**Folding GPS camera quadcopter**

**Who and why**
- Beginners and families want aerial pictures on walks and holidays. They need a small drone that holds its own position and travels in a shoulder bag.
- A consumer brand sells it ready to fly and has it made under contract, 30,000 a year. It is a cheap product, and cost decides close calls.

**Goals**
- 20 minutes of flight per charge.
- Take-off mass below 250 g, the limit of the lightest drone class.
- Folded, with blades fitted: at most 165 x 135 x 80 mm.
- Unfolds and folds by hand. In use, it stays open against a 3.5 N sideways push at any motor.
- Video of 1280 x 720 at 30 frames a second. The pilot tilts the view from level to straight down in flight.
- Holds position by satellite.
- Warns of obstacles on all four sides. The owner can fit or remove this feature without tools.
- The pilot can tell nose from tail at dusk.

**Use and abuse**
- Dry weather and light wind; no rain.
- Survives landing at 1 m/s on two feet on short grass, and an inward knock of 14 N on a foot.
- The owner replaces a broken blade with one screwdriver and can see which kind goes where.

**Must fit**
- 7.4 V battery, swapped in the field by hand and charged by USB-C. Cable grips up to 12.35 x 6.5 mm must not foul.
- The brand's existing 2.4 GHz hand controller.

**Maker**
- A plastics moulder with an electronics assembly line.
- Moulds should open straight; moving side cores need a good reason.
- Assembly is by hand, with screwdrivers and soldering irons.

The designer's answer:

## What 250 g and 20 minutes ask of the rotors

At the 250 g limit, each of four rotors lifts 0.61 N. Ideal hover power is T^1.5/√(2ρA). For all four, that is 11 W with 127 mm rotors and 14 W with 100 mm rotors. Large rotors win, so the folded package has to find room for long blades.

The other load cases:
- **Landing:** ½ × 0.244 kg × (1 m/s)² = 0.122 J. If grass, legs and arms give 5.4 mm together, the peak is 45 N, or 22.6 N a leg. The belly hangs 6.9 mm above the soles, so it stays clear.
- **Push at a motor:** 3.5 N × 42 mm = 147 mN m about the arm's pivot.
- **Knock on a foot:** 14 N, about 28 mm below the arm.

## Folding four arms into one bag

| Choice | Taken | Alternative, and why it loses |
|---|---|---|
| Arms | Four alike, folding level toward each other | Fixed arms: 163 + 22 = 185 mm wide over the motor pods, even with the blades folded, against 135 |
| Arm height | All at one height | Front arms stacked over rear ones could be longer, but need two kinds of arm and leg, and more moulds |
| Holding an arm open | Sprung detent | Friction alone: 147 mN m / (0.3 × 3.5 mm) = 140 N of steady clamp on a plastic collar, which relaxes |
| Battery | Slides in from behind | From below, a failed latch drops the pack; from behind, the belly still carries it |

The pivots stand 107 mm apart lengthwise. Two folded arms of 42 mm with pods of 11 mm radius take 2 × 53 = 106 mm, which leaves 1 mm between the pods. The blades fold back along the arms and end about 70 mm from the middle, level with the pack's end.

Open, the arms point 31° ahead of and behind crosswise. The hubs then stand 163 x 150 mm apart, with 23 mm between rotor tips at the closest. Each arm travels 123.5°.

## One seam for arms, camera and lights

The body splits at a level seam, 33.5 mm above the ground. The camera's axis lies on it and the arms straddle it, so both drop in from above before the roof closes.

The battery tunnel is open below. The mould's cavity can then form it in a straight pull; a closed tunnel would need a side core 80 mm long. A belly cover on four screws closes it and carries the pack.

## Rotors that need no gears

A 2,400 rpm/V outrunner gives 4 mN m an ampere.
- **Hover:** at 244 g, about 7,860 rpm and 1.4 A (5.56 mN m). That is only 7 % under the motor's continuous 1.5 A, without its no-load current, so the rating isn't shown to suffice: current and winding heat must be measured, and a stronger motor taken if they are too high.
- **Full throttle:** 0.6 N × (13,000/7,860)² = 1.6 N a rotor, or 2.7 times the weight in all. It takes 3.8 A of the 5 A peak.

Shaft power in hover is 4 × 5.56 mN m × 823 rad/s = 18.3 W. With motors and controllers about two thirds efficient, and some 4 W of electronics, the draw is about 31 W.

Each blade turns freely on a post under one screw, and spinning flings it out. One moulded dot marks blade A and two mark B. The same dots stand under the shoulders.

## A hinge that clicks and does not rattle

A ridge on an acetal tongue clicks up into notches in a nylon plate under the arm's root. A steel leaf beneath presses with 9 N in the notch, and leaf and tongue together give 21 N on the crest. Steel carries the standing load because plastic would creep.

At a radius of 3.7 mm and with 45° flanks, friction left out, the arm starts to move at 9 × 3.7 = 33 mN m and passes the crest at 78 mN m. The rotor's reaction is 15 mN m. With friction I estimate a release at 0.19 N m.

The leaf also holds the arm up against a 9 mm collar: 9 N × (3.7 + 4.5)/(42 − 4.5) = 2.0 N of thrust before it lifts off, above the rotor's 1.6 N.

The arm is an 11 x 8.3 mm channel with 1.2 mm walls. A landing bends it at the shoulder's mouth with 22.6 × 41.7 = 942 N mm. With I ≈ 200 mm⁴ and 5.3 mm to the edge, that is 25 MPa; ABS yields near 40.

## Looking down, and seeing around

The camera sits in a drum between the nose's prongs, with a micro servo inside it. Even 13 g placed 10 mm off the axis needs only 1.3 mN m; the servo is rated at 10. A shaft from the servo runs through one trunnion to a fixed pocket, and the leads leave through the other. The range is 180°, from straight up to straight down.

The obstacle sensor is a module with four infrared emitters and one receiver. It plugs into the roof with two snap hooks, and a fin stops it going in backwards.

## Pieces and how they are made

At 30,000 a year, and 120,000 arms, moulds pay. Of 20 moulded pieces, only two need side cores: the pack's bottom, for its latch, and the obstacle housing's bottom, for its hooks.

| Pieces | Material | Process | What it asks of the shape |
|---|---|---|---|
| Shells, belly cover, button, arms, arm covers | ABS, painted | Injection moulding | Even walls, mostly 1.2 to 1.3 mm; leaning edges where mould halves meet |
| Camera, pack and obstacle housings | ABS | Injection moulding | The pack is welded on a ridge that melts |
| Light bars and rings | Milky PC | Injection moulding | Thickness that spreads the light |
| Hinge plates, blades | PA6 | Injection moulding | Three notches, so one plate serves left and right |
| Detent tongues, tilt shaft | Acetal | Injection moulding | Flat tongue |
| Detent leaves | 301 spring steel, 0.3 mm | Stamping | Blanked, then arched |
| Lens window, cell shield | PC film | Die cutting | Flat |
| Cell and GPS pads | Foam | Die cutting | Flat |
| Five kinds of circuit board | FR4 | Bought-in laminate, assembled | On the flight board, arm wires and lead plugs all on top |

Motors, servo, camera, video, flow and GPS modules, cells, connectors and screws are bought.

## Power and wires

Two 1,625 mAh cells, each 10 mm thick, hold 7.4 × 1.625 = 12 Wh. Cells of 1,300 mAh would make the pack 4 mm shallower and the craft some 15 g lighter, but with a fifth in reserve they would fly it for only 16 minutes. With a full pack and no throttle limit in the firmware, the motors would draw 4 × 4.6 = 18.4 A. The path is built for 19 A: 18 AWG leads, a 25 A fuse and two 10 A contacts a pole.

Five wires run through each arm, round the pivot and in a slack loop to the flight board. Folding takes up 8 mm of it. All 20 are soldered, which saves plugs but means that changing an arm needs an iron.

The GPS lies under the plastic roof, behind the power button. The control aerial runs along the left wall.

## Building and servicing it

1. Build the arms, camera, pack and boards apart.
2. Put the modules, detents, camera, lights and arms into the lower shell.
3. Screw down the flight board, solder the arms, push in the plugs and press on the button.
4. Close the roof. Four pivot screws and two nose screws, all from below, hold it.
5. Fit the belly cover, obstacle module, blades and pack.

## Check against the brief

| Target | Verdict |
|---|---|
| 20 min | Missed: 12 Wh / 31 W = 23 min to empty, 18 with a fifth in reserve. Before release it needs motors and controllers proven three quarters efficient in hover: the craft then draws 18.3 / 0.75 + 4 = 28.4 W, and 12 Wh × 0.8 / 28.4 W = 20.3 min, so close that a timed flight must confirm it. Which motor and controller reach that has to be found on a thrust stand; the model still has the present ones |
| Below 250 g | To be weighed: about 244 g as drawn, which leaves 6 g for the small parts on the boards |
| Folded 165 x 135 x 80 mm | Met: about 149 x 121 x 72, blades fitted, camera at its worst angle |
| Folds by hand; holds 3.5 N | To be tested: estimated 4.5 N, but it leans on friction; without it, 78 / 42 = 1.9 N. Below 3.5 N, the leaf must be stiffer or the flanks steeper |
| Video; tilt | Met: 1280 x 720 at 30 frames/s; 180° |
| Holds position | To be tested |
| Obstacles, no tools | Fits by hand; sensing to be tested. Removed, it leaves an open socket |
| Nose seen at dusk | Light bars wrap the nose; to be tested |
| Dry weather, light wind | Dry weather met without seals; with its open vents it must not fly in rain. Light wind isn't shown: holding position in it must be flown |
| Landing at 1 m/s | To be tested: 25 MPa, if the ground and craft give 5.4 mm; the hinge, at 22.6 N × 49.7 mm = 1.12 N m, has yet to be worked out |
| 14 N inward knock | To be tested: about 9 MPa in the leg and 13 in the arm, but the hinge and the pod's wall are not worked out |
| Blade change | Met: one screw, marked by dots |
| 7.4 V, hand swap, USB-C | Voltage, swap and cable grip met: the USB-C socket on the battery board is flush with the pack's end. The charger is not drawn; charging is to be tested |
| Existing controller | The control aerial has its pad on the flight board; the receiver is not drawn, and pairing is to be tested |
| Straight moulds | Met for 18 of 20 pieces |
| Screwdrivers and irons | Missed at one joint: the pack is welded by ultrasound. Unless the maker has a welder, which is still to be asked, its case needs screws or glue |
| Cheap | Not costed: parts, moulds and labour must be priced before release |

Two more weak spots stay open. Folded, the feet stand together and the craft leans on its belly; the brand has yet to say whether that will do. If the firmware fails to limit the throttle on a full pack, the battery contacts work within 5 % of their rating: the limit must be proven, or a larger connector fitted.

design.py (build123d, millimetres) builds the pieces and their assembly, and ends with product, the parts list, where each made piece names the folder of its shop programs. Its other words: bodies: what moves as one, the first standing still; joins: how the copies of a body hold; joints: a tree, each at 0 in the pose drawn; after: joints that move first; holds_by: the pair that keeps a setting, or hand, or load; flexible: thin and springy; stops: copies that meet at the end of a range; cables: drawn only; order: each copy with the way it comes from, and how far; show: about six seconds of the product at work; bends: pressed aside as the other moves; yearly: how many are made in a year; spec: the ratings, loads, sizes and flows of such a product; drives: what moves each axis; tools: tool points with their payload; balances: it walks, flies, swims or balances. Part 1 of 3:

FILE: design.py
"""Folding GPS camera quadcopter: 175 x 185 x 72 mm, 244 g, 7.4 V. The nose points to -y."""
import math
from functools import cache

from build123d import *


# Shells
SEAM = 33.5  # height of the level joint between the shells
WALL, RIB = 1.3, 1.3
DRAFT = 1.2  # of the body's sides
BOSS_DRAFT = 0.6
SHUT_OFF = 3  # lean of a window's edges, where the mould's halves shut on each other
INSIDE_R, RIB_R = 0.6, 0.3  # inside corners between walls, and at the roots of ribs
BELLY = 17  # underside of the lower shell
NOTCH_X, NOTCH_Y, NOTCH_R = 19.5, -42, 3  # the camera's bay between the prongs
NOTCH_CHAMFER = 2.5
# The skin is lofted through stations from nose to tail. Each has a point on the seam line, and above and below it
# a crease, a ridge, a valley and the crown. They are the corners of a smooth curve, as a spline's control points are.
SEAM_LINE = [(31.2, -63), (31.2, -62), (31.2, -61), (31.2, -57), (31.2, -52), (31.2, -44), (31.2, -35), (26.5, -29), (22, -23), (22, -14), (22, -3),
             (22, 10), (22, 23), (22, 33), (25.5, 43), (25.5, 51), (25.5, 56), (25.5, 59), (25.5, 60.5), (25.5, 61.5)]
#        crease y, z    ridge x, y, z        valley x, y, z     crown z, round
ROOF = [(-69.4, 31.5, 22.6, -73, 31.5, 18, -67.6, 31.5, 31.5, 1),
        (-69.2, 38, 22.6, -72.7, 39, 18, -67.3, 38, 38, 1),
        (-68.7, 44.9, 22.6, -72, 47.7, 18, -66.7, 44, 44, 1),
        (-60, 46.7, 22.6, -62, 50.6, 18, -59.5, 46.2, 46.2, 1),
        (-52, 48.3, 22.6, -52, 53.2, 18, -52, 48.4, 48.4, 1),
        (-44, 49.9, 22.6, -44, 55, 18, -44, 50.5, 50.5, 1),
        (-35, 51.6, 22.6, -35, 56.1, 17.5, -35, 53, 53.2, 1),
        (-29, 52.8, 21.6, -29, 56.4, 16, -29, 54.4, 54.6, 1),
        (-23, 53.8, 18.8, -23, 56.6, 14, -23, 55.6, 55.8, 1),
        (-14, 54.2, 18.4, -14, 56.9, 13, -14, 56.7, 56.8, 1),
        (-3, 54, 18.4, -3, 56.8, 12, -3, 57, 57.1, 1),
        (10, 53.2, 18.4, 10, 56, 12, 10, 56.3, 56.5, 1),
        (23, 51.8, 18.4, 23, 54.6, 12, 23, 54.9, 55.1, 1),
        (33, 50.4, 18.4, 33, 53.3, 12, 33, 53.6, 53.8, 1),
        (43, 48, 18.8, 43, 51.9, 12, 43, 52.2, 52.4, 1.5),
        (51, 46.6, 19, 51, 50.6, 12, 51, 50.9, 51.1, 2),
        (58, 45.2, 19, 57.5, 49.5, 12, 57.5, 49.8, 50, 2.5),
        (65, 42, 19, 64.4, 47.4, 12, 64.4, 47.7, 47.8, 2.5),
        (65.9, 37, 19, 65.1, 38, 12, 65.1, 38, 38, 2.5),
        (66.2, 31.5, 19, 65.3, 31.5, 12, 65.3, 31.5, 31.5, 2.5)]
HULL = [(-69.4, 35.5, 22.6, -73, 35.5, 18, -67.6, 35.5, 35.5, 1),
        (-69.2, 30, 22.6, -72.7, 30, 18, -67.3, 30, 30, 1),
        (-68.6, 22, 22.6, -72, 20.5, 18, -66.7, 21.6, 21.6, 1),
        (-59, 20.2, 22.6, -60, 18.9, 18, -59, 19.5, 19.5, 1),
        (-52, 19.1, 22.6, -52, 18, 18, -52, 18.2, 18.2, 1),
        (-44, 17.9, 22.6, -44, BELLY, 18, -44, BELLY, BELLY, 1),
        (-35, 17.4, 22.6, -35, BELLY, 17.5, -35, BELLY, BELLY, 1),
        (-29, BELLY, 20, -29, BELLY, 15, -29, BELLY, BELLY, 0.8),
        *[(y, BELLY, 17, y, BELLY, 12, y, BELLY, BELLY, 0.8) for y in (-23, -14, -3, 10, 23, 33)],
        (43, BELLY, 18, 43, BELLY, 12, 43, BELLY, BELLY, 1.5),
        (51, BELLY, 19, 51, BELLY, 12, 51, BELLY, BELLY, 2),
        (58.5, BELLY, 19, 58, BELLY, 12, 58, BELLY, BELLY, 2.5),
        (65.5, BELLY, 19, 64.7, BELLY, 12, 64.7, BELLY, BELLY, 2.5),
        (65.9, 25, 19, 65.1, 25, 12, 65.1, 25, 25, 2.5),
        (66.2, 35.5, 19, 65.3, 35.5, 12, 65.3, 35.5, 35.5, 2.5)]
PANEL = [(-11, 1.5), (11, 1.5), (14.5, 13), (11, 32.5), (-11, 32.5), (-14.5, 13)]  # raised shield on the roof
PANEL_RISE = 0.45
SCOOP_W, SCOOP_Y, SCOOP_SINK = 17.5, (2.8, 20.5), 0.15  # finger hollow round the power button

# Shoulders and arm hinges
PIVOT_X, PIVOT_Y = 45.5, 53.5
ARM_L = 42  # pivot to rotor
ARM_OPEN, ARM_FOLD = 31, 123.5  # sweep of the open arm; its travel
SHOULDER_R, SHOULDER_FLARE, SHOULDER_ROOT = 7.7, 7, 20
SHOULDER_Z, SHOULDER_WALL, CHEEKS = (26.5, 41), 1.2, (1.2, 2)  # the upper cheek bears a landing
BULKHEADS, BULKHEAD_Z = [(-53, 20.5), (-42.5, 18.5), (49.5, 16.2)], 37  # they brace the shoulders' roots: y, inner end
ARM_Z = (30.3, 38.6)
ARM_W, ARM_WALL, ARM_TOP = 11, 1.2, 1.2
ARM_PLAY = 0.2  # the detent leaf keeps the arm up against its thrust collar, to 2.0 N of thrust
POST_D, EYE_BORE, EYE_D, REST_D, THRUST_D = 4, 4.25, 6.2, 5.6, 9
ROOT_WINDOW_X, ROOT_WINDOW_Z = -3.3, 36.4  # the wires leave the arm here
ROOT_LIPS = [(-4, 3.9), (-1.5, 3)]  # this line blunts the window's lips, round which the wires bend
ROOT_THICK_X = 8  # up to here the arm's top comes down to the window
PIVOT_SEAT = 28.4  # under the pivot screw's head
DETENT_T, DETENT_W, DETENT_Z = 1.2, 7.6, 28.85
DETENT_TIP, DETENT_ROOT, DETENT_PEG, DETENT_END = 3.1, 12.5, 15, 18.8  # from the pivot: it bends over a rib, and its tail is held down
DETENT_CREST, DETENT_FLANK, DETENT_RIDGE_L = 0.6, 45, 1.2
DETENT_GUIDE_X, DETENT_GUIDE_Y, DETENT_GUIDE_Z = (-9, -6.5), DETENT_W / 2 + 0.1, DETENT_Z + 1  # a guide on each side of the tongue takes the ridge's side force
DETENT_DEPTH = 0.5  # the tongue lies unstrained in a notch
# A steel leaf under the tongue presses with 9 N in a notch (17 N/mm); on the crest both give 21 N. The arm starts to move at 0.08 N m and lets go at 0.19, 4.5 N at the pod.
LEAF_T, LEAF_R, LEAF_CROWN, LEAF_HOLE, LEAF_PRELOAD = 0.3, 1.2, -3.9, 6, 0.5
LEAF = [(-12.2, 3.7), (-6.2, 3.7), (-3, 5), (0.5, 5), (5.8, 1.2)]  # half its outline, from foot to foot
LEAF_WINDOW = [(-11.1, 2.7), (-5.5, 1.2)]  # half a window in its inner leg, so that the leg bends evenly along its length
HAND_DOT_D, HAND_DOT_H, HAND_DOT_PITCH = 1.2, 0.25, 2  # one dot on blades A and under their shoulders, two for B
PEG_D = 1.6

# Pods, legs and motors
POD_R, POD_TOP = 11, 49
POD_FLOOR = (44.8, 46)
POD_BORE, POD_FILLET = 9.75, 0.5
RING_TOP, RING_FLOOR, RING_STEP = 50.9, 47.1, 50.1
COVER_T, COVER_PLAY = 1.6, 0.1
COVER_SPLIT, SPIGOT_H, SPIGOT_WALL, SPIGOT_GAP = 19, 9, 1.1, -5  # the leg plugs into the pod
GATE_Y, GATE_POCKET = 1.8, (0.5, 2.6)  # each cover is gated off its end's middle, and the stub stands in the other's pocket: depth, width
COVER_SCREWS, COVER_SEAT, COVER_WELL_TOP = (12, 26), 31.8, 32.9
LEG = [(4.3, 3), (10, 4.5), (11, 0)]  # from the rotor's axis: inner corner, outer corner, crown
LEG_TAPER, LEG_CENTRE, FOOT_R = 0.78, 7.7, 0.9
LEG_CORE_X, LEG_CORE, LEG_CORE_Z = 7.1, (2.4, 3.5), 3.2
FOOT_Z, FOOT_PITCH = 0.6, 2
BELL_R, BELL_Z = 8.9, (50.5, 57)
MOTOR_BASE_R, MOTOR_BASE_H, MOTOR_BOLT_R = 8, 3.2, 5  # 3 x M2 on a 10 mm circle
STATOR_R, STATOR_Z, SLOTS, POLES = 7.5, (4.2, 7.2), 9, 12  # a 1503 stator
SHAFT_D, BEARING_D, BEARING_H, BEARING_Z = 2, 5, 2.3, (1.3, 5.2)  # 682ZZ
POD_BOARD_R, POD_LED_R, POD_WIRE_X = 9.2, 7, -7.2

# Blades
BLADE_POST, BLADE_POST_D, BLADE_POST_H = 4.8, 3.2, 3.7
BLADE_BOSS_D, BLADE_BOSS_TOP, BLADE_PLAY = 6.1, 62.5, 0.06
#         span  leading y, z  trailing y, z  thickness
BLADE = [(1.4, 2.2, 61.4, -2.2, 59.8, 1.5),
         (4.5, 2.9, 61.6, -3.5, 59.1, 1.4),
         (8.5, 3.9, 61.9, -6.2, 57.7, 1.3),
         (13, 5.3, 62.2, -9.2, 56.1, 1.15),
         (19, 6.3, 62.3, -10.8, 55.4, 1.05),
         (26, 5.8, 61.8, -10.8, 55.8, 0.95),
         (34, 4.3, 60.9, -9.8, 56.6, 0.9),
         (42, 2.5, 60.2, -8.3, 57.6, 0.85),
         (49, 0.7, 59.9, -6.7, 58.6, 0.8),
         (54.5, -0.8, 59.8, -5.5, 59.1, 0.75),
         (58.5, -2.6, 59.7, -4.4, 59.5, 0.7)]
BLADE_EDGE, BLADE_CAMBER = 0.5, 0.05
ROTOR_TURN = (48, -30, 38, -31)

# Camera
TILT_Y, TILT_UP = -57, 8  # its axis; it is raised by so many degrees
DRUM_R, DRUM_END_R, DRUM_FLAT, DRUM_HALF, DRUM_WALL = 14.6, 11.6, 12, 15.6, 1.2
BEZEL_R, BEZEL_FRONT, PETAL_L, PETAL_X = 12.3, 16.2, 1.4, (6, 8.6)
WINDOW_D, WINDOW_T = 22, 0.5
CONE_STEPS = [(7, 0), (6.3, 0.9), (5.6, 1.8), (4.9, 2.7), (4.2, 3.6)]  # radius, depth behind the window
LENS_D = 7.2
VENTS, VENT_PITCH, VENT_W, VENT_Z = 10, 2.1, 1, 12.7
SUPPORT_X, SUPPORT_R = 16.3, 9.3
TRUNNION_D, TRUNNION_BORE, TRUNNION_END, TRUNNION_PLAY = 7, 5, 18.2, 0.2
SUPPORT_SCREW, SUPPORT_SEAT = (18.7, -63), 30.4
CAMERA_SCREWS, CAMERA_SEAT = [(7.5, 8.3), (-7.5, -8.3)], 2
IMAGER_Y, IMAGER_SIZE, IMAGER_HOLE = -6.5, (18, 10), 7
SERVO_X, SERVO_T, SERVO_Z, SERVO_RIBS = (-10.9, 2.6), 6.2, (-3.3, 10.2), (-9.9, 0.5)  # a 1.7 g servo
SPLINE_D, SPLINE_L, SPLINE_TEETH, SPLINE_DEPTH = 2.5, 2.2, 12, 0.2  # the servo's output
TILT_SHAFT_D, TILT_SHAFT_GAP = 4.3, 0.2
HORN_X, HORN_T, HORN_L, HORN_POCKET_Z = (-24.6, -21.4), 2, 7, 21

# Nose lights
BAR_X, BAR_T, BAR_FLANGE, BAR_PLAY = (23, 28.5), 2.5, 0.6, 0.06
BAR_TOP_Y, BAR_LOW_Y = (-56.2, -61.2), (-63.6, -64.3)  # its ends, at its inner and outer edge
STRIP_Y, STRIP_X, STRIP_Z = -61, (21.7, 29.1), (24, 44)
PRONG_RIBS, PRONG_RIB, PRONG_RIB_TOP = (23, 27.6), (1.6, 4.3), 30

# Obstacle module
SENSOR_Y, SENSOR_SEAM, SENSOR_Z = -17.5, 63, (57.7, 67.2)
SENSOR_PLAN = [(8.2, 13.7), (9.6, 12.6), (11.6, 5.2), (13.7, 3.2)]
SENSOR_WALL, SENSOR_CROWN_R = 1.15, 110
EMITTER_D, EMITTER_L, DOME_D, DOME_TOP = 4.5, 5.5, 4.7, 71.4
SENSOR_BOARD_Z, SENSOR_SCREWS = 59.8, [(5, -7.6), (-5, 7.6)]
FOOT_Y, FOOT_SIZE, FOOT_SEAT = 1.2, (16, 8), 55.6
PLUG_SIZE, PLUG_L, PLUG_PLAY = (14.2, 6), 2.8, 0.1
HOOK_Z, HOOK_W, HOOK_SLIT, HOOK_BARB = 51, 2.2, 0.6, 0.35  # two hooks catch under the roof's socket
PLUG_WELL, PLUG_WELL_Z = (PLUG_SIZE[0] - 2.4, PLUG_SIZE[1] - 2.8), HOOK_Z - 2.5  # the plug's hollow, which runs on past the hooks' tips
KEY_X, KEY_Y = (2.6, 4), (-3.9, -2)  # a fin on the plug's front: turned about, the module stops before its pins reach the socket
BAFFLE_D, BAFFLE_Z = 6.75, 61.3  # a tube between the header's pins screens the receiver from the emitters

# Tunnel, pack and belly
PACK_Y, PACK_W, PACK_Z, PACK_WALL = (-17.5, 69.5), 27, (10.7, 40.7), 1  # 87 x 27 x 30
PACK_SEAM, PACK_R = 27.7, PACK_WALL / 2  # its seam, and its inside corners
CELL_SIZE, CELL_Y = (24, 72, 10), 25.7  # 2 mm of air over the cells lets them swell by 10 %
TAB_X, TAB_W, TAB_L, TAB_SLOT, TAB_SLOT_Z = 6.5, 5, 5, 6, 14.7
PACK_BOARD_Z, PACK_BOARD_W = 34, 22
USB_SIZE, USB_MOUTH, CHARGE_LAMP = (9.2, 3.5), 69.4, (8, 60.5)  # USB-C: its mouth is flush, so a plug's 12.35 x 6.5 grip stays outside
DIRECTOR_W, DIRECTOR_H, BEAD_W, BEAD_H = 0.4, 0.35, 0.1, 0.8  # the ridge that melts in the weld, and the bead that it leaves
GRIP_YS, GRIP_H = (66.4, 68.5), 0.7  # two ribs round the pack's end, which stands 4 mm out of the tail
# The latch is a tongue under the pack's floor, which is its stop. Its two wings let go at 4 N on the thumb pad; at the stop it bears 27 MPa.
LATCH_Y, LATCH_W, LATCH_Z, LATCH_T = (46.5, 66), 10, 7.4, (1.6, 1.4)
WING_Y, WING_X, LATCH_CATCH, LATCH_MARGIN = (58.5, 62.2), 8, 0.8, 0.2
TUNNEL_X, TUNNEL_Y, DECK = 13.8, (-18.6, 62.3), (41, 42.4)
RAIL_X, RAIL_W, RAIL_KEY = 8.5, 1.3, 1.2  # the left rail under the deck runs in the pack's groove, and bars a pack that is upside down
GUIDE_YS, PACK_PLAY = (-10, 24, 55), 0.1  # ribs on the tunnel's walls line the pack up with its contacts
TUNNEL_WALL = DECK[1] - DECK[0]
CONTACTS, CONTACT_PITCH, CONTACT_W, CONTACT_Z, POWER_HOLE = 4, 2.5, 12, 35, 1.4
BELLY_X, BELLY_Y, BELLY_FLOOR = 21, (-37.5, 64.2), (9, 10.2)
BELLY_SCREWS, BELLY_SEAT, BELLY_SPIGOT = [(x, y) for x in (-17.8, 17.8) for y in (-13, 58)], 15.1, 0.8
GUSSETS, GUSSET_T, GUSSET_TIP = [(-13, 20.5), (6, 20.5), (58, 24)], 1.5, 1.5  # ribs whose tips locate the upper shell: y, reach in x
FLOW_Y, FLOW_Z, FLOW_HOLE = -29, 21.4, 6.2
VIDEO_Y, VIDEO_Z, VIDEO_HOLE = -31.5, 25, 14.5
GPS_Y, GPS_SIZE, GPS_PAD, GPS_TAPE = 37, 20, 18, 1
FOAM_SIZE, FOAM_T, FOAM_FITTED, FOAM_R = (23, 20), 2, 1.5, 2  # a cushion at each end of the cells
FILM_SIZE, FILM_T = (20, 70), 0.25  # it shields the upper cell from the board

# Flight board
BOARD_X, BOARD_Y, BOARD_Z, BOARD_T, THIN_BOARD = 18.5, (-39, 25), 45.2, 1, 0.8
BOARD_SCREWS = [(x, y) for x in (-11.5, 11.5) for y in (-15.5, 5)]
BUTTON_Y, BUTTON_SIZE, BUTTON_TOP, BUTTON_SEAT = 7.5, (13.5, 6.6), 57.5, 54.4
BUTTON_FLANGE = BUTTON_SEAT - 1.4, BUTTON_SEAT - 0.4  # the roof never holds the switch down
SWITCH_H, SWITCH_TRAVEL, PLUNGER_D, PLUNGER_GRIP = 5, 0.25, 3.5, 1
PIN_PITCH, PIN_SIDE, PIN_OUT, PIN_TAIL = 2.54, 0.64, 7, 3  # standard pin header with long pins: the socket takes 3.7 to 6.3 mm of them
FEMALE_H, FEMALE_SLOT, FEMALE_DEEP = 8.5, 0.9, 6.5
WIRE_PAD_X, WIRE_PAD_Y, WIRE_PADS = 16.9, (-27, 15.6), (-4.4, 0, 4.4, -7, -9)  # three phases and two light wires for each arm
# JST SH sockets on top of the board, no two alike: ways, x, y, turn
SOCKETS = {"Light": (2, 0, -25.6, 180), "Servo": (3, 13, 0.2, 0), "Signal": (4, 13, -10.6, 0), "Flow": (5, 13, -5.2, 0), "GPS": (6, 0, 21.3, 0)}
SOCKET_H, SOCKET_W, SOCKET_PLUG_H = 4.2, 2.9, 5

# Thread-forming screws: pilot, clearance, head room, boss
PILOT, CLEAR, WELL, BOSS = 1.1, 1.6, 3, 3.3  # 1.4 mm
BIG_PILOT, BIG_CLEAR, BIG_WELL = 1.35, 1.9, 3.5  # 1.7 mm
WELL_D = 5
LEAD_IN = 0.4

CORNERS = [(1, -1), (-1, -1), (-1, 1), (1, 1)]  # the four arms, by the signs of x and y
LOW = (Align.CENTER, Align.CENTER, Align.MIN)
SHOULDER = Location((PIVOT_X, -PIVOT_Y, 0), (0, 0, -ARM_OPEN))
SUPPORT_SCREWS = [(s * SUPPORT_SCREW[0], SUPPORT_SCREW[1]) for s in (-1, 1)]
BOARD_TOP = BOARD_Z + BOARD_T
CONTACT_XS = [(k - (CONTACTS - 1) / 2) * CONTACT_PITCH for k in range(CONTACTS)]
PIN_XS = [(k - 1.5) * PIN_PITCH for k in range(4)]
CONTACT_PIN_Y = TUNNEL_Y[0] - 2
PACK_PIN_Y = PACK_Y[0] + 5
PACK_TABS = [(x, PACK_Y[0] + 3.1) for x in (-8.5, 8.5)]  # minus and plus of the cells
TAP_PAD, THERMISTOR_PADS = (8.6, 7), [(x, 9) for x in (-8.6, -6.4)]  # the cells' middle tap lands far from both
CELL_ENDS = [CELL_Y + s * CELL_SIZE[1] / 2 for s in (-1, 1)]
PACK_WALL_YS = [y + s * (FOAM_FITTED + PACK_WALL / 2) for y, s in zip(CELL_ENDS, (-1, 1))]
CELL_Z = [PACK_Z[0] + PACK_WALL + k * CELL_SIZE[2] for k in (0, 1)]
TRAY = SHOULDER_Z[0] + CHEEKS[0]
MOTOR_BOLTS = [(MOTOR_BOLT_R * math.cos(a), MOTOR_BOLT_R * math.sin(a)) for a in (0, 2 * math.pi / 3, -2 * math.pi / 3)]
POD_LEDS = [(POD_LED_R / 2, s * POD_LED_R * math.sqrt(3) / 2) for s in (-1, 1)]
POD_PADS = [(-6.9, s * 3.7) for s in (-1, 1)]
STRIP_W, STRIP_L = STRIP_X[1] - STRIP_X[0], STRIP_Z[1] - STRIP_Z[0]
STRIP_PADS = [(s * 1.2, 5) for s in (-1, 1)]
AERIAL_PAD = (-16.8, -2)
EMITTER_FRONT, EMITTER_LEG = 13.6, 6.8  # from the module's middle
RECEIVER_PINS = [(x, -1.3) for x in (-1.5, 0, 1.5)]


def tan(degrees):
    return math.tan(math.radians(degrees))


def polar(r, degrees):
    return r * math.cos(math.radians(degrees)), r * math.sin(math.radians(degrees))


def peg(at, d, root, tip, draft=BOSS_DRAFT):
    """A round boss, or the pin that forms a hole, along z from root to tip; d is its diameter at the tip."""
    plane, h = Plane((at[0], at[1], root), z_dir=(0, 0, math.copysign(1, tip - root))), abs(tip - root)
    return Solid.make_cone(d / 2 + h * tan(draft), d / 2, h, plane) if draft else Solid.make_cylinder(d / 2, h, plane)


def pilot(at, d, mouth, floor):
    """The cored hole for a thread-forming screw; d is its diameter half way down."""
    return peg(at, d - abs(floor - mouth) * tan(BOSS_DRAFT), mouth, floor)


def pad(xs, ys, root, tip, draft=BOSS_DRAFT, r=0):
    """A rectangular rib or pocket along z from root to tip, with its sizes at the tip and corners of radius r."""
    grow = abs(tip - root) * tan(draft)
    with BuildPart() as block:
        with BuildSketch(Plane.XY.offset(root)):
            with Locations((sum(xs) / 2, sum(ys) / 2)):
                size = abs(xs[1] - xs[0]) + 2 * grow, abs(ys[1] - ys[0]) + 2 * grow
                RectangleRounded(*size, r + grow) if r else Rectangle(*size)
        extrude(amount=tip - root, taper=draft)
    return block.part.solid()


def countersink(at, d, mouth, way, depth=LEAD_IN):
    """The lead-in of a bore that runs from mouth up (1) or down (-1)."""
    return peg(at, d - 0.2, mouth - 0.1 * way, mouth + (depth + 0.1) * way, 45)


def funnel(xs, ys, mouth, way, depth=LEAD_IN):
    """The lead-in of a rectangular pocket."""
    return pad((xs[0] + 0.1, xs[1] - 0.1), (ys[0] + 0.1, ys[1] - 0.1), mouth - 0.1 * way, mouth + (depth + 0.1) * way, 45)


def post(d, root, tip):
    """An arm's pivot post, with a lead-in."""
    return turned([(0, root), (d / 2 + abs(tip - root) * tan(BOSS_DRAFT), root), (d / 2, tip - math.copysign(0.3, tip - root)), (d / 2 - 0.3, tip), (0, tip)], "z")


def brick(xs, ys, zs):
    return Solid.make_box(*(abs(b - a) for a, b in (xs, ys, zs)), Plane([min(v) for v in (xs, ys, zs)]))


def rod(a, b, d):
    return Solid.make_cylinder(d / 2, (Vector(b) - Vector(a)).length, Plane(a, z_dir=Vector(b) - Vector(a)))


def about(centre, size):
    return centre - size / 2, centre + size / 2


def lies(edge, x=(-150, 150), y=(-150, 150), z=(-150, 150)):
    """Whether an edge runs between these limits."""
    return all(low <= v <= high for t in (0, 0.5, 1) for v, (low, high) in zip(edge @ t, (x, y, z)))


def outline(points, z=0, r=0):
    """A level face with these corners, rounded by r."""
    with BuildSketch(Plane.XY.offset(z)) as sketch:
        area = sum(a[0] * b[1] - a[1] * b[0] for a, b in zip(points, [*points[1:], points[0]]))
        Polygon(*(points if area > 0 else points[::-1]), align=None)
        if r:
            fillet(sketch.vertices(), r)
    return sketch.sketch.face()


def raised(face, height, taper=0):
    """The solid over a level face, or under it; a taper narrows it."""
    with BuildPart() as solid:
        extrude(face, amount=height, taper=taper)
    return solid.part.solid()


def turned(points, axis):
    """A solid of revolution from (radius, place along the axis)."""
    lay = {"x": lambda r, s: (s, 0, r), "y": lambda r, s: (0, s, r), "z": lambda r, s: (r, 0, s)}[axis]
    return Solid.revolve(Face(Wire.make_polygon([lay(*p) for p in points])), 360, {"x": Axis.X, "y": Axis.Y, "z": Axis.Z}[axis])


def two(*shapes):
    return [*shapes, *(s.mirror(Plane.YZ) for s in shapes)]


def four(*shapes):
    """Features drawn round the origin along an open arm, at all four shoulders."""
    front = two(*(s.moved(SHOULDER) for s in shapes))
    return [*front, *(s.mirror(Plane.XZ) for s in front)]


@cache
def stations(side, inset=0.0):
    """The skin's stations above (1) or below (-1) the seam, inset inward: seam, crease, ridge, valley, crown, round."""
    rows, base = [], SEAM - 2 * side
    for (x, y), (cy, cz, rx, ry, rz, vx, vy, vz, crown, r) in zip(SEAM_LINE, ROOF if side > 0 else HULL):
        rows.append([Vector(x, y, base), Vector(x - abs(cz - base) * tan(DRAFT), cy, cz), Vector(rx, ry, rz), Vector(vx, vy, vz), Vector(0, vy, crown), r])
    for _ in range(2):
        rows = [rows[0], *([p * (1 - t) + q * t for p, q in zip(a, b)] for a, b in zip(rows, rows[1:]) for t in (0.25, 0.75)), rows[-1]]
    out = []
    for k, row in enumerate(rows):
        along = [q - p for p, q in zip(rows[max(k - 1, 0)][:5], rows[min(k + 1, len(rows) - 1)][:5])]
        normal = lambda i, a, b: (along[i].cross(row[b] - row[a]) * side).normalized()
        sideways = Vector(along[0].Y, -along[0].X, 0).normalized()
        moved = [row[0] - sideways * inset]
        for i in (1, 2, 3):
            m, n = normal(i, i - 1, i), normal(i, i, i + 1)
            moved.append(row[i] - (m + n) * (inset / (1 + m.dot(n))))
        moved.append(row[4] - Vector(0, -along[4].Z, along[4].Y).normalized() * (inset * side))
        if k in (0, len(rows) - 1):
            moved = [Vector(p.X, p.Y, base) for p in moved]
        out.append((*moved, max(row[5] - max(inset, 0) * 0.35, 0.5)))
    return out


def station_wire(seam, crease, ridge, valley, crown, r):
    flip = lambda p: Vector(-p.X, p.Y, p.Z)
    corners = [seam, crease, ridge, valley, crown]
    ends = [(p + (a - p).normalized() * min(r, (a - p).length * 0.4), p, p + (b - p).normalized() * min(r, (b - p).length * 0.4))
            for a, p, b in zip(corners, corners[1:], corners[2:])]
    right, last = [], seam
    for a, p, b in ends:
        right += [(last, a), (a, p, b)]
        last = b
    spans = [*right, (last, Vector(0, 2 * crown.Y - last.Y, 2 * crown.Z - last.Z), flip(last)), *([flip(p) for p in s[::-1]] for s in right[::-1]), (flip(seam), seam)]
    return Wire([Edge.make_line(*s) if len(s) == 2 else Edge.make_bezier(*s) for s in spans])


@cache
def skin(side, inset=0.0):
    """The smooth body above or below the seam; it runs 2 past the seam."""
    return Solid.make_loft([station_wire(*s) for s in stations(side, inset)])


def half_space(side, z=SEAM):
    return brick((-150, 150), (-150, 150), (z, z + 100 * side))


def shoulder(side, inset=0.0, past=0.0):
    """The front right shoulder's half above or below the seam."""
    r, root = SHOULDER_R - inset + past * tan(1.5), SHOULDER_ROOT - inset * 0.7
    end = SHOULDER_Z[side > 0] - (side * CHEEKS[side > 0] if inset else 0)
    heel = [(SHOULDER * Pos(*polar(r, s * (90 - SHOULDER_FLARE)))).position for s in (-1, 1)]
    ways = [180 - ARM_OPEN + s * SHOULDER_FLARE for s in (1, -1)]
    with BuildPart() as cheek:
        with BuildSketch(Plane.XY.offset(SEAM - side * past)):
            with BuildLine():
                ThreePointArc(heel[0], (SHOULDER * Pos(r, 0)).position, heel[1])
                Polyline(heel[1], *[(root, p.Y + (root - p.X) * tan(a)) for p, a in zip(heel, ways)][::-1], heel[0])
            make_face()
        extrude(amount=end - SEAM + side * past, taper=1.5)
        rim = cheek.faces().sort_by(Axis.Z)[-1 if side > 0 else 0].edges()
        fillet([e for e in rim if e.center().X > root + 1], INSIDE_R if inset else 0.9 if side > 0 else 1.3)
    return cheek.part.solid()


def arm_slot(side):
    """What the arm sweeps in a shoulder's wall; the wall's leaning ends stop it at its lower edge."""
    half, blunt = ARM_W / 2 + (SEAM - ARM_Z[0] + 2.5) * tan(SHUT_OFF), 4.3
    folded = lambda x: tuple((Rot(0, 0, ARM_FOLD) * Pos(x, half)).position)[:2]
    points = [(0, -half), (blunt, -half), (blunt, -9), (12, -9), (12, 18), folded(18), folded(0)]
    return raised(outline(points, SEAM - 2.5 * side), ARM_Z[side > 0] + side * ARM_PLAY - SEAM + 2.5 * side, SHUT_OFF)


def notch(side, inset=0.0):
    """The camera's bay, which widens away from the seam."""
    x, y, c = NOTCH_X + inset, NOTCH_Y + inset, NOTCH_CHAMFER + inset * 0.6
    reach = 27
    grow = (reach - 3) * tan(BOSS_DRAFT)
    x, y = x + grow, y + grow
    with BuildSketch(Plane.XY.offset(SEAM + (reach - 3) * side)) as bay:
        Polygon((x, -85), (x, y - c), (x - c, y), (c - x, y), (-x, y - c), (-x, -85), align=None)
        fillet(bay.vertices().filter_by(lambda v: v.Y > -80), NOTCH_R + inset)
    return raised(bay.sketch.face(), -reach * side, BOSS_DRAFT)


def support(inset=0.0):
    """The round boss on the right prong that carries the camera."""
    r, x = SUPPORT_R - inset, SUPPORT_X + inset
    return turned([(0, x - 0.2), (2, x - 0.2), (r - 0.5, x + 0.05), (r, x + 0.5), (r, NOTCH_X + 1 + inset), (0, NOTCH_X + 1 + inset)], "x").moved(Pos(0, TILT_Y, SEAM))


@cache
def body(side, inset=0.0):
    """One half of the body with its prongs, camera supports and shoulders, or the room inside it."""
    with BuildPart() as half:
        add(skin(side, inset))
        front = two(shoulder(side, inset * SHOULDER_WALL / WALL, 1.5))
        add([*front, *(s.mirror(Plane.XZ) for s in front)])
        add(notch(side, inset) - two(support(inset)), mode=Mode.SUBTRACT)
        add(half_space(side), mode=Mode.INTERSECT)
    return half.part.solid()


def inside(side):
    """The room in one half of the body, rounded where the wall of the camera's bay meets the roof or the floor."""
    room = body(side, WALL)
    return room.fillet(INSIDE_R, [e for e in room.edges() if lies(e, about(0, 2 * NOTCH_X), about(NOTCH_Y + WALL, 1)) and abs(e.center().Z - SEAM) > 14])


def rib_roots(room, ys, zs):
    """The edges along which ribs across the body, at these places, meet the walls between two heights."""
    return room.edges().filter_by(lambda e: any(lies(e, y=about(y, 2.4), z=zs) and abs(e.center().Y - y) > 0.5 for y in ys))


def hollowed(outside, room):
    """The wall between a half body and its room, both of which end on the seam."""
    on_seam = lambda f: f.geom_type == GeomType.PLANE and abs(f.center().Z - SEAM) < 1e-4
    rim = outside.faces().filter_by(on_seam)[0].cut(*room.faces().filter_by(on_seam))
    return Solid(Shell([*rim.faces(), *(f for f in outside.faces() + room.faces() if not on_seam(f))]))


def hand_dots(hand):
    """Places along a line of the dots that tell blade A (-1) from blade B (1)."""
    return [k * HAND_DOT_PITCH for k in range(2 if hand > 0 else 1)]


def blade_section(row, hand):
    s, ly, lz, ty, tz, t = row
    lead, trail, up = Vector(s, hand * ly, lz), Vector(s, hand * ty, tz), Vector(0, 0, 1)
    slant = (lead - trail).length / abs(ly - ty)
    mid, edge = lead * 0.58 + trail * 0.42 + up * (2 * BLADE_CAMBER * (ly - ty)), up * (BLADE_EDGE / 2)
    belly = up * (t * slant - BLADE_EDGE / 2)
    return Wire([Edge.make_bezier(lead + edge, mid + belly, trail + edge), Edge.make_line(trail + edge, trail - edge),
                 Edge.make_bezier(trail - edge, mid - belly, lead - edge), Edge.make_line(lead - edge, lead + edge)])


@cache
def make_blade(hand):
    """A folding blade on its hinge's axis; hand 1 turns anticlockwise, seen from above."""
    post_top = BELL_Z[1] + BLADE_POST_H
    with BuildPart() as blade:
        add(peg((0, 0), BLADE_BOSS_D, BELL_Z[1] + BLADE_PLAY, BLADE_BOSS_TOP, 0))
        fillet(blade.edges().sort_by(Axis.Z)[-1], 0.4)
        add(Solid.make_loft([blade_section(row, hand) for row in BLADE]))
        add([peg((0, 0), BLADE_POST_D + 0.15, 50, 70, 0), peg((0, 0), 4.2, post_top - BLADE_PLAY, 70, 0)], mode=Mode.SUBTRACT)
        add(countersink((0, 0), BLADE_POST_D + 0.15, BELL_Z[1] + BLADE_PLAY, 1), mode=Mode.SUBTRACT)
        backs = [max(p.Z for p, _ in blade.part.find_intersection_points(Axis((5 + x, 0, 0), (0, 0, 1)))) for x in hand_dots(hand)]
        add([peg((5 + x, 0), HAND_DOT_D, z - 0.7, z + HAND_DOT_H, 5) for x, z in zip(hand_dots(hand), backs)])
    return blade.part


def make_blade_a():
    return make_blade(-1)


def make_blade_b():
    return make_blade(1)


def beam(inset, z0, z1):
    """The arm's beam with its round root, from z0 up."""
    with BuildSketch(Plane.XY.offset(z0)) as plan:
        SlotCenterPoint((ARM_L / 2, 0), (0, 0), ARM_W - 2 * inset - 2 * (z0 - ARM_Z[0]) * tan(1))
    return raised(plan.sketch.face(), z1 - z0, 1)


def leg_section(z):
    k = LEG_TAPER + (1 - LEG_TAPER) * (z - FOOT_Z) / (ARM_Z[0] - FOOT_Z)
    (x0, y0), (x1, y1), (x2, _) = [(ARM_L + LEG_CENTRE + (x - LEG_CENTRE) * k, y * k) for x, y in LEG]
    with BuildSketch(Plane.XY.offset(z)) as section:
        with BuildLine():
            Polyline((x1, y1), (x0, y0), (x0, -y0), (x1, -y1))
            ThreePointArc((x1, -y1), (x2, 0), (x1, y1))
        make_face()
        fillet(section.vertices(), 0.5)
    return section.sketch.face().outer_wire()


def drum(inset=0.0):
    r, end, flat, half = DRUM_R - inset, DRUM_END_R - inset * 0.4, DRUM_FLAT - inset * 0.4, DRUM_HALF - inset
    side = [(r, flat), (end, half - 0.35), (0, half + 0.25)]
    return turned([*side, *((a, -b) for a, b in side[::-1])], "x")


def sensor_outline(z, inset=0.0):
    quarter = SENSOR_PLAN
    right = [*quarter, *((x, -y) for x, y in quarter[::-1])]
    with BuildSketch(Plane.XY.offset(z)) as plan:
        add(outline([*right, *((-x, y) for x, y in right[::-1])]))
        if inset:
            offset(amount=-inset, kind=Kind.INTERSECTION)
    return plan.sketch.face().outer_wire()


def sensor_crown(drop=0.0):
    z = SENSOR_Z[1] - drop - SENSOR_CROWN_R
    return rod((-20, 0, z), (20, 0, z), 2 * SENSOR_CROWN_R).rotate(Axis((0, 0, z), (1, 0, 0)), 120)


def sensor_half(side, inset=0.0, past=0.0):
    """One half of the obstacle module's housing, or its room."""
    if side > 0:
        rows = [(SENSOR_SEAM - past, 0), (65.5 - inset * 0.4, 0.15), (SENSOR_Z[1] + 0.1 - inset * 0.4, 1.5 - inset * 0.4)]
    else:
        rows = [(SENSOR_SEAM + past, 0), (59.5 + inset * 0.4, 0.25), (SENSOR_Z[0] + inset, 1.7 - inset * 0.5)]
    half = Solid.make_loft([sensor_outline(z, step + inset) for z, step in rows], ruled=True)
    return (half & sensor_crown(inset)).solid() if side > 0 else half


def bar_slot(side, play=0.0, past=2.0):
    """The right light bar's slot above or below the seam."""
    (x0, x1), (y0, y1) = BAR_X, BAR_TOP_Y if side > 0 else BAR_LOW_Y
    wider = 0.1 - play + past * tan(BOSS_DRAFT)
    points = [(x0 - wider, -76), (x1 + wider, -76), (x1 + wider, y1 + wider), (x0 - wider, y0 + wider)]
    return raised(outline(points, SEAM - past * side), (20 + past) * side, BOSS_DRAFT)


def trunnion_bore(side):
    """The right trunnion's bearing above or below the seam; its end in the camera's bay leans."""
    bore = rod((SUPPORT_X - 2, TILT_Y, SEAM), (SUPPORT_X + WALL + 0.5, TILT_Y, SEAM), TRUNNION_D + TRUNNION_PLAY)
    return (bore & pad((SUPPORT_X - 0.5, 30), about(TILT_Y, 20), SEAM - 5 * side, SEAM + 5 * side, SHUT_OFF)).solid()


def tunnel(grow=0.0, root=BELLY - 1):
    """The pack's bay, or with grow its outside."""
    with BuildPart() as bay:
        add(pad((-TUNNEL_X - grow, TUNNEL_X + grow), (TUNNEL_Y[0] - grow, TUNNEL_Y[1] + 8), root, DECK[0] + grow, r=1 + grow))
        fillet(bay.faces().sort_by(Axis.Z)[-1].edges(), INSIDE_R + grow)
    return bay.part.solid()


def behind_deck():
    """The room behind the deck's leaning end, above the seam."""
    return pad(about(0, 2 * TUNNEL_X + 8), (TUNNEL_Y[1] + 0.4, TUNNEL_Y[1] + 12), DECK[1] + 1, SEAM, SHUT_OFF)


def tail_mouth():
    """The pack's way through the upper shell's tail."""
    return pad(about(0, 2 * TUNNEL_X), (TUNNEL_Y[1], TUNNEL_Y[1] + 7), SEAM - 1, DECK[0], SHUT_OFF)


def foot_pad(grow, root, tip, size=FOOT_SIZE, y=SENSOR_Y + FOOT_Y, draft=0):
    return pad(about(0, size[0] + 2 * grow), about(y, size[1] + 2 * grow), root, tip, draft, 0.5 + grow)


def keyway(grow, root, tip):
    """The room for the obstacle module's fin in the roof's socket."""
    y = SENSOR_Y + FOOT_Y
    return pad((KEY_X[0] - grow, KEY_X[1] + grow), (y + KEY_Y[0] - grow, y + KEY_Y[1]), root, tip)


def stop_buttress(side):
    """It thickens a shoulder's wall where the open arm bears."""
    return pad((0.3, 5), (-9, 0.3 - ARM_W / 2), SHOULDER_Z[side > 0], SEAM - 2 * side)


def detent_clamp(root, tip):
    """The rib that holds a detent spring's tail down."""
    return pad((-DETENT_END, 1.2 - DETENT_END), about(0, 4), root, tip)


def detent_braces(root):
    """Ribs that tie the tongue's guides to the shoulder's walls, and its peg to the rib that it bends over."""
    braces = [pad((DETENT_GUIDE_X[1] - GUSSET_T, DETENT_GUIDE_X[1]), (s * DETENT_GUIDE_Y, s * (SHOULDER_R + RIB)), root, DETENT_GUIDE_Z, 0) for s in (-1, 1)]
    return [*braces, pad((-DETENT_PEG, -DETENT_ROOT - RIB / 2), about(0, RIB), root, DETENT_Z)]


def button_pad(grow, root, tip, draft=0):
    return pad(about(0, BUTTON_SIZE[0] + 2 * grow), about(BUTTON_Y, BUTTON_SIZE[1] + 2 * grow), root, tip, draft, 2.5 + grow)


def button_lead_in():
    return button_pad(0.1, BUTTON_SEAT - 0.1, BUTTON_SEAT + LEAD_IN, 45)


def make_upper_shell(light_slots=True):
    cheek = SHOULDER_Z[1] - CHEEKS[1] / 2
    with BuildPart() as room:
        add(inside(1))
        # Bulkheads; the rear pair is one arch over the deck
        *front, (rear, span) = BULKHEADS
        arch = pad(about(0, 66), about(rear, RIB), 58, BULKHEAD_Z).cut(pad(about(0, 2 * span), about(rear, 4), SEAM, DECK[1] + 0.6))
        add([*two(*[pad((x, 33), about(y, RIB), 58, BULKHEAD_Z) for y, x in front]), arch], mode=Mode.SUBTRACT)
        roots = rib_roots(room, [y for y, _ in BULKHEADS], (SHOULDER_Z[1] - CHEEKS[1] - 0.1, 60))
        fillet([e for e in roots if abs(e.center().X) > BAR_X[0] and not lies(e, y=(-70, -PIVOT_Y), z=SHOULDER_Z)], RIB_R)
        add([peg(at, BOSS + 1.1, 50, SEAM - 2) for at in SUPPORT_SCREWS], mode=Mode.SUBTRACT)
        add([foot_pad(1.1, 60, FOOT_SEAT - 1.1), button_pad(1.3, 60, BUTTON_SEAT)], mode=Mode.SUBTRACT)
        add([foot_pad(WALL, 60, HOOK_Z, PLUG_SIZE, draft=BOSS_DRAFT), keyway(WALL, 60, HOOK_Z)], mode=Mode.SUBTRACT)
        add(four(stop_buttress(1), detent_clamp(58, DETENT_Z + DETENT_T)), mode=Mode.SUBTRACT)
    with BuildPart() as panel:
        extrude(outline(PANEL, 50, 3), amount=10)
        add(skin(1).moved(Pos(0, 0, PANEL_RISE)), mode=Mode.INTERSECT)
    with BuildPart() as scoop:
        add(pad(about(0, SCOOP_W), SCOOP_Y, 60, 53, 0, 3))
        add(skin(1).moved(Pos(0, 0, -SCOOP_SINK)), mode=Mode.SUBTRACT)
    with BuildPart() as outside:
        add(body(1))
        add(panel.part)
        add(scoop.part, mode=Mode.SUBTRACT)
    with BuildPart() as shell:
        add(hollowed(outside.part, room.part))
        add([*four(arm_slot(1)), *two(trunnion_bore(1)), *(two(bar_slot(1)) if light_slots else []), tail_mouth()], mode=Mode.SUBTRACT)
        # Pivot posts with their thrust collars
        add(four(peg((0, 0), THRUST_D, cheek, ARM_Z[1] + 0.02, 0), post(POST_D, cheek, SEAM), detent_clamp(SEAM, DETENT_Z + DETENT_T)))
        add(four(pilot((0, 0), BIG_PILOT, SEAM, SEAM + 5.8)), mode=Mode.SUBTRACT)
        add([peg(at, PILOT, SEAM, SEAM + 4, 0) for at in SUPPORT_SCREWS], mode=Mode.SUBTRACT)
        add([foot_pad(0.1, 60, FOOT_SEAT), foot_pad(0, 60, HOOK_Z - 1, PLUG_SIZE, draft=BOSS_DRAFT), button_pad(0.15, 60, 50)], mode=Mode.SUBTRACT)
        add([keyway(0.15, 60, HOOK_Z - 1), button_lead_in()], mode=Mode.SUBTRACT)
    return shell.part


def contact_notch():
    """Where the pack's plug drops into the tunnel's front wall."""
    return [pad(about(0, CONTACT_W + 0.3), (TUNNEL_Y[0] - 3, TUNNEL_Y[0] + 1), DECK[1] + 1, CONTACT_Z - 0.4, SHUT_OFF),
            pad(about(0, CONTACT_W + 3.4), (TUNNEL_Y[0] - 0.02, TUNNEL_Y[0] + 6.5), DECK[1] + 1, DECK[0] - INSIDE_R - 0.1, SHUT_OFF)]


def floor_windows():
    """The flow sensor looks through the middle one; the others let air in to the video module."""
    return [pad(about(0, 7.6), about(FLOW_Y, 9), BELLY + 3, BELLY - 1, 0, 1), *two(pad((9, 11.6), about(FLOW_Y, 11), BELLY + 3, BELLY - 1, 0, 1))]


def tunnel_guides():
    """Two rails under the deck, and ribs on the walls."""
    along, reach = (TUNNEL_Y[0] + 7, TUNNEL_Y[1] + 1), PACK_W / 2 + PACK_PLAY + (PACK_SEAM - BELLY) * tan(BOSS_DRAFT)
    rails = [pad(about(s * RAIL_X, RAIL_W), along, DECK[0] + 0.5, z).cut(behind_deck()) for s, z in ((-1, PACK_Z[1] - RAIL_KEY), (1, PACK_Z[1] + PACK_PLAY))]
    ribs = [raised(outline([(reach, y - 1), (TUNNEL_X + 0.7, y - 3), (TUNNEL_X + 0.7, y + 3), (reach, y + 1)], BELLY), DECK[0] + 0.1 - BELLY, -BOSS_DRAFT) for y in GUIDE_YS]
    return [*rails, *two(*ribs)]


def shoulder_dots():
    """They tell which blades each rotor takes."""
    return [peg((sx * (PIVOT_X - 6 - x), sy * (PIVOT_Y - (6 + x) * tan(ARM_OPEN))), HAND_DOT_D, SHOULDER_Z[0] + 0.3, SHOULDER_Z[0] - HAND_DOT_H, 5)
            for sx, sy in CORNERS for x in hand_dots(sx * sy)]

def make_lower_shell(light_slots=True):
    floor, tray = BELLY - 1, SHOULDER_Z[0] + CHEEKS[0] / 2
    with BuildPart() as room:
        add(inside(-1))
        add(tunnel(TUNNEL_WALL), mode=Mode.SUBTRACT)
        fillet([e for e in room.edges() if lies(e, about(0, 2 * TUNNEL_X + 4), (TUNNEL_Y[0], 70)) and e.center().Y > 0 and abs(e.center().X) > TUNNEL_X and e.center().Z < SEAM - 1], INSIDE_R)
        # Ribs and bosses
        add(two(*[pad((TUNNEL_X, 30), about(y, GUSSET_T), floor, SEAM + GUSSET_TIP) for y, _ in GUSSETS]), mode=Mode.SUBTRACT)
        fillet([e for e in rib_roots(room, [y for y, _ in GUSSETS], (floor, SEAM + 1)) if e.center().Z < SEAM - 1], RIB_R)
        add([peg(at, BOSS, floor, BELLY + 5.4) for at in BELLY_SCREWS], mode=Mode.SUBTRACT)
        add(two(peg((VIDEO_HOLE, VIDEO_Y), BOSS, floor, VIDEO_Z), peg((FLOW_HOLE, FLOW_Y), BOSS, floor, FLOW_Z), peg(SUPPORT_SCREW, WELL_D - 0.1, floor, SUPPORT_SEAT + 1.2)), mode=Mode.SUBTRACT)
        add([peg(at, BOSS + 1.1, SUPPORT_SEAT, SEAM + 2, 0) for at in SUPPORT_SCREWS], mode=Mode.SUBTRACT)
        add(two(*[pad(about(x, PRONG_RIB[0]), about(STRIP_Y, PRONG_RIB[1]), floor, PRONG_RIB_TOP) for x in PRONG_RIBS]), mode=Mode.SUBTRACT)
        add(pad((HORN_X[0] - 1.3, HORN_X[1] + 1.3), (STRIP_Y + 1.4, TILT_Y + HORN_T / 2 + 1.3), floor, PRONG_RIB_TOP), mode=Mode.SUBTRACT)
        add(four(stop_buttress(-1), pad((-DETENT_ROOT - RIB, -DETENT_ROOT), about(0, DETENT_W), floor, DETENT_Z), *detent_braces(floor)), mode=Mode.SUBTRACT)
    with BuildPart() as deck:
        add(tunnel(TUNNEL_WALL, SEAM))
        add(behind_deck(), mode=Mode.SUBTRACT)
        add(two(*[pad((TUNNEL_X, x), about(y, GUSSET_T), SEAM, SEAM + GUSSET_TIP) for y, x in GUSSETS]))
        add([peg(at, BOSS, DECK[1], BOARD_Z) for at in BOARD_SCREWS])
        edge = GPS_SIZE / 2 + 0.15
        add([pad((s * edge, s * (edge + RIB)), about(GPS_Y, 8), DECK[1], DECK[1] + 2.4) for s in (-1, 1)])
        add([pad(about(0, 8), (GPS_Y + s * edge, GPS_Y + s * (edge + RIB)), DECK[1], DECK[1] + 2.4) for s in (-1, 1)])
    with BuildPart() as shell:
        add(hollowed(body(-1), room.part))
        add(deck.part)
        add([*four(arm_slot(-1)), *two(trunnion_bore(-1)), *(two(bar_slot(-1)) if light_slots else []), tunnel(), *contact_notch()], mode=Mode.SUBTRACT)
        add([*tunnel_guides(), *shoulder_dots()])
        # Pivot posts, and the pegs and guides of the detent springs
        guides = [pad(DETENT_GUIDE_X, (s * DETENT_GUIDE_Y, s * (DETENT_GUIDE_Y + RIB)), tray, DETENT_GUIDE_Z, 0) for s in (-1, 1)]
        add(four(peg((0, 0), REST_D, tray, ARM_Z[0] - ARM_PLAY), post(POST_D, tray, SEAM), peg((-DETENT_PEG, 0), PEG_D, tray, DETENT_Z + DETENT_T + 0.6, 0), *guides))
        add([peg(at, BOSS, BELLY + 0.5, BELLY - BELLY_SPIGOT, 0) for at in BELLY_SCREWS])
        add(four(peg((0, 0), BIG_WELL, 25, PIVOT_SEAT, 0), peg((0, 0), BIG_CLEAR, PIVOT_SEAT, SEAM)), mode=Mode.SUBTRACT)
        add(two(peg(SUPPORT_SCREW, WELL - 0.15, floor, SUPPORT_SEAT), peg(SUPPORT_SCREW, CLEAR, floor, SEAM, 0)), mode=Mode.SUBTRACT)
        add([*(peg(at, PILOT, floor, BELLY + 4, 0) for at in BELLY_SCREWS), *(peg(at, PILOT, BOARD_Z, DECK[0] + 0.4, 0) for at in BOARD_SCREWS),
             *two(peg((VIDEO_HOLE, VIDEO_Y), PILOT, VIDEO_Z, VIDEO_Z - 4, 0), peg((FLOW_HOLE, FLOW_Y), PILOT, FLOW_Z, FLOW_Z - 3.75, 0))], mode=Mode.SUBTRACT)
        strip, horn = ((PRONG_RIBS[0] - 1, PRONG_RIBS[1] + 1), about(STRIP_Y, BOARD_T + 0.15)), ((HORN_X[0] - 0.1, HORN_X[1] + 0.1), about(TILT_Y, HORN_T - 0.04))
        add([*two(pad(*strip, PRONG_RIB_TOP + 1, STRIP_Z[0])), pad(*horn, PRONG_RIB_TOP + 1, HORN_POCKET_Z), *floor_windows()], mode=Mode.SUBTRACT)
        add([*two(funnel(*strip, PRONG_RIB_TOP, -1, 0.5)), funnel(*horn, PRONG_RIB_TOP, -1, 0.6)], mode=Mode.SUBTRACT)
    return shell.part


def belly_tray(inset=0.0, top=BELLY - 0.05):
    with BuildPart() as tray:
        add(pad(about(0, 2 * (BELLY_X - inset)), (BELLY_Y[0] + inset, BELLY_Y[1] - inset), top, BELLY_FLOOR[0] + inset, 1.5, 2.5 - inset))
        fillet(tray.faces().sort_by(Axis.Z)[0].edges(), INSIDE_R if inset else 0.8)
    return tray.part.solid()


def belly_mouth():
    return pad(about(0, 2 * TUNNEL_X + 0.5), (BELLY_Y[1] - 3, BELLY_Y[1] + 2), BELLY + 1, BELLY_FLOOR[1], SHUT_OFF)


def latch_slot(root, tip):
    """The opening in the belly for the latch's tongue and wings."""
    return [pad(about(0, LATCH_W + 0.6), (LATCH_Y[0] - 2.6, BELLY_Y[1] + 2), root, tip, 0), pad(about(0, 2 * WING_X + 0.6), (WING_Y[0] - 1, BELLY_Y[1] + 2), root, tip, 0)]


def latch_keeper():
    """The right wing catches in front of this ledge, whose cheek guards it."""
    face, top, low = WING_Y[1] + LATCH_MARGIN, LATCH_Z + LATCH_CATCH, LATCH_Z - 0.5
    with BuildPart() as keeper:
        with BuildSketch(Plane.YZ.offset(LATCH_W / 2 + 0.3)):
            Polygon((face, low), (BELLY_Y[1] - 0.3, low), (BELLY_Y[1] - 0.3, top - LEAD_IN), (BELLY_Y[1] - 0.3 - LEAD_IN, top), (face, top), align=None)
        extrude(amount=WING_X + 0.5 - LATCH_W / 2)
        add(pad((WING_X + 0.3, WING_X + 1.9), (WING_Y[0] - 1, BELLY_Y[1] - 0.3), BELLY_FLOOR[1] - 0.2, low, 0))
    return keeper.part.solid()


def make_belly_cover():
    under, floor = BELLY_FLOOR
    with BuildPart() as cover:
        add(belly_tray())
        add([belly_tray(floor - under, BELLY + 1), belly_mouth(), *latch_slot(floor + 1, under - 1)], mode=Mode.SUBTRACT)
        # Screw wells, the pack's rails and the keepers of its latch
        add([peg(at, WELL_D + 0.4, floor, BELLY - 0.05, 0) for at in BELLY_SCREWS])
        add(two(pad(about(WING_X + 2.6, 1), (PACK_Y[0], BELLY_Y[1] - 1), floor, PACK_Z[0] - 0.05, 0), latch_keeper()))
        for at in BELLY_SCREWS:
            add([peg(at, WELL, under, BELLY_SEAT, 0), peg(at, CLEAR, under, BELLY, 0), peg(at, BOSS + 0.15, BELLY, BELLY - BELLY_SPIGOT, 0)], mode=Mode.SUBTRACT)
        # The flow sensor's window, and vents
        with BuildSketch(Plane.XY.offset(under)):
            with Locations((0, FLOW_Y)):
                Circle(6)  # the sensor sees 36 degrees to each side
            with Locations((-14, FLOW_Y), (14, FLOW_Y)):
                with GridLocations(2.8, 1, 3, 1):
                    SlotOverall(10, 1.3, rotation=90)
            with Locations((0, -4), (0, 14), (0, 32)):
                with GridLocations(2.8, 1, 5, 1):
                    SlotOverall(14, 1.3, rotation=90)
        extrude(amount=floor - under, mode=Mode.SUBTRACT)
    return cover.part


def make_power_button():
    under, flange = BUTTON_FLANGE
    with BuildPart() as button:
        add(button_pad(-0.05, flange, BUTTON_TOP, 1))
        fillet(button.faces().sort_by(Axis.Z)[-1].edges(), 0.6)
        add(button_pad(0.9, under, flange))
        add(button_pad(-1.1, under, BUTTON_TOP - 1.2, 1), mode=Mode.SUBTRACT)
        # Its hollow stem is pressed over the switch's plunger
        stem, seat = (0, BUTTON_Y), BOARD_TOP + SWITCH_H
        add(peg(stem, PLUNGER_D + 1.9, BUTTON_TOP - 1, seat - PLUNGER_GRIP))
        add([peg(stem, PLUNGER_D - 0.06, seat - PLUNGER_GRIP, seat, 0), countersink(stem, PLUNGER_D, seat - PLUNGER_GRIP, 1, 0.3), peg(stem, PLUNGER_D - 1, seat, BUTTON_TOP - 1.4)], mode=Mode.SUBTRACT)
        add(pad(about(0, 8.5), about(BUTTON_Y, 3), BUTTON_TOP + 1, BUTTON_TOP - 0.2, 0, 1.4), mode=Mode.SUBTRACT)
    return button.part


def nose_band(xs, inset):
    """The right prong's rounded front between two planes of x, inset from the skin."""
    below = [s for s, o in zip(stations(-1, inset), stations(-1)) if o[2].Z < SEAM - 0.5 and o[1].Y < -53]
    above = [s for s, o in zip(stations(1, inset), stations(1)) if o[2].Z > SEAM + 0.5 and o[1].Y < -50]
    wires = []
    for x in xs:
        points = [ridge + (crease - ridge) * ((x - ridge.X) / (crease.X - ridge.X)) for _, crease, ridge, *_ in below[::-1] + above]
        wires.append(Wire([Edge.make_spline(points), Edge.make_line(points[-1], points[0])]))
    return Solid.make_loft(wires, ruled=True)


def make_light_bar_right():
    wide = BAR_X[0] - 0.5, BAR_X[1] + BAR_FLANGE + 0.3
    with BuildPart() as slot:
        add([bar_slot(side, BAR_PLAY, 0) for side in (1, -1)])
    with BuildPart() as flange:  # it lies behind the shells' wall
        add([pad((BAR_X[1] - 1, BAR_X[1] + BAR_FLANGE), (-76, y - 1.2), SEAM, z, 0) for y, z in ((BAR_TOP_Y[1], 55), (BAR_LOW_Y[1], 15))])
        add(nose_band(wide, WALL + 0.1), mode=Mode.INTERSECT)
    with BuildPart() as bar:
        add(nose_band(wide, 0))
        add(slot.part, mode=Mode.INTERSECT)
        add(flange.part)
        add(nose_band(wide, BAR_T), mode=Mode.SUBTRACT)
    return bar.part


def make_light_bar_left():
    with BuildPart() as bar:
        add(make_light_bar_right())
        mirror(about=Plane.YZ, mode=Mode.REPLACE)
    return bar.part


def root_window():
    return pad((-ARM_W, ROOT_WINDOW_X), about(0, ARM_W + 2), ARM_Z[0] - 1, ROOT_WINDOW_Z, SHUT_OFF)


def pod_holes(x, z0, z1):
    """The holes for the motor's screws and wires."""
    return [*(peg((x + a, b), 2.2, z0, z1, 0) for a, b in MOTOR_BOLTS), pad(about(x + POD_WIRE_X, 2.2), about(0, 4.2), z0, z1, 0, 0.9)]


def pod_room(mouth, floor):
    """The pod's bore above or below its floor."""
    with BuildPart() as room:
        add(peg((ARM_L, 0), 2 * POD_BORE, mouth, floor))
        fillet(room.edges().filter_by_position(Axis.Z, floor - 0.1, floor + 0.1), POD_FILLET)
    return room.part


def make_arm():
    pod, under, ceiling = (ARM_L, 0), ARM_Z[0], ARM_Z[1] - ARM_TOP
    with BuildPart() as channel:
        add(beam(ARM_WALL, under - 1, ceiling))
        add(pad((-ARM_W, ROOT_THICK_X), about(0, ARM_W), ARM_Z[1], ROOT_WINDOW_Z), mode=Mode.SUBTRACT)
        tops = channel.faces().filter_by(Plane.XY).sort_by(Axis.Z)[1:]
        fillet([e for e in tops.edges() if abs(e.center().X - ROOT_THICK_X) > 0.5], INSIDE_R)
        add(raised(outline(ROOT_LIPS + [(x, -y) for x, y in ROOT_LIPS[::-1]], under), ROOT_WINDOW_Z - under, SHUT_OFF))
    with BuildPart() as arm:
        add(beam(0, *ARM_Z))
        fillet(arm.faces().sort_by(Axis.Z)[-1].edges(), 0.5)
        add(peg(pod, 2 * (POD_R - (POD_TOP - under) * tan(BOSS_DRAFT)), under, POD_TOP))
        add([channel.part, pod_room(under - 1, POD_FLOOR[0]), pod_room(POD_TOP, POD_FLOOR[1]), root_window()], mode=Mode.SUBTRACT)
        # The eye, and the bosses of the cover's screws
        add([peg((0, 0), EYE_D, ceiling, under + COVER_T), *(peg((x, 0), BOSS, ceiling, COVER_WELL_TOP) for x in COVER_SCREWS)])
        add([peg((0, 0), EYE_BORE, ARM_Z[1], under + COVER_T), *(pilot((x, 0), PILOT, COVER_WELL_TOP, ceiling) for x in COVER_SCREWS)], mode=Mode.SUBTRACT)
        with Locations((0, 0, ARM_Z[1] - 0.4)):
            Cone(EYE_BORE / 2, EYE_BORE / 2 + 0.4, 0.4, align=LOW, mode=Mode.SUBTRACT)
        # The pod's floor is pierced for screws, wires and lamps
        add([*pod_holes(ARM_L, *POD_FLOOR), peg(pod, 4.6, *POD_FLOOR, 0), *(peg((ARM_L + x, y), 4, *POD_FLOOR, 0) for x, y in POD_LEDS)], mode=Mode.SUBTRACT)
    return arm.part


def detent_ridge(angle, depth, r0, r1):
    """A radial ridge, or its notch, that ends depth above the arm's underside."""
    levels = DETENT_Z + DETENT_T, ARM_Z[0] + depth
    (low, y0), (high, y1) = [(z, DETENT_CREST / 2 + (ARM_Z[0] + DETENT_DEPTH - z) / tan(DETENT_FLANK)) for z in levels]
    with BuildPart() as ridge:
        with BuildSketch(Plane.YZ.offset(r0)):
            Polygon((-y0, low), (y0, low), (y1, high), (-y1, high), align=None)
        extrude(amount=r1 - r0)
    return ridge.part.solid().rotate(Axis.Z, angle)
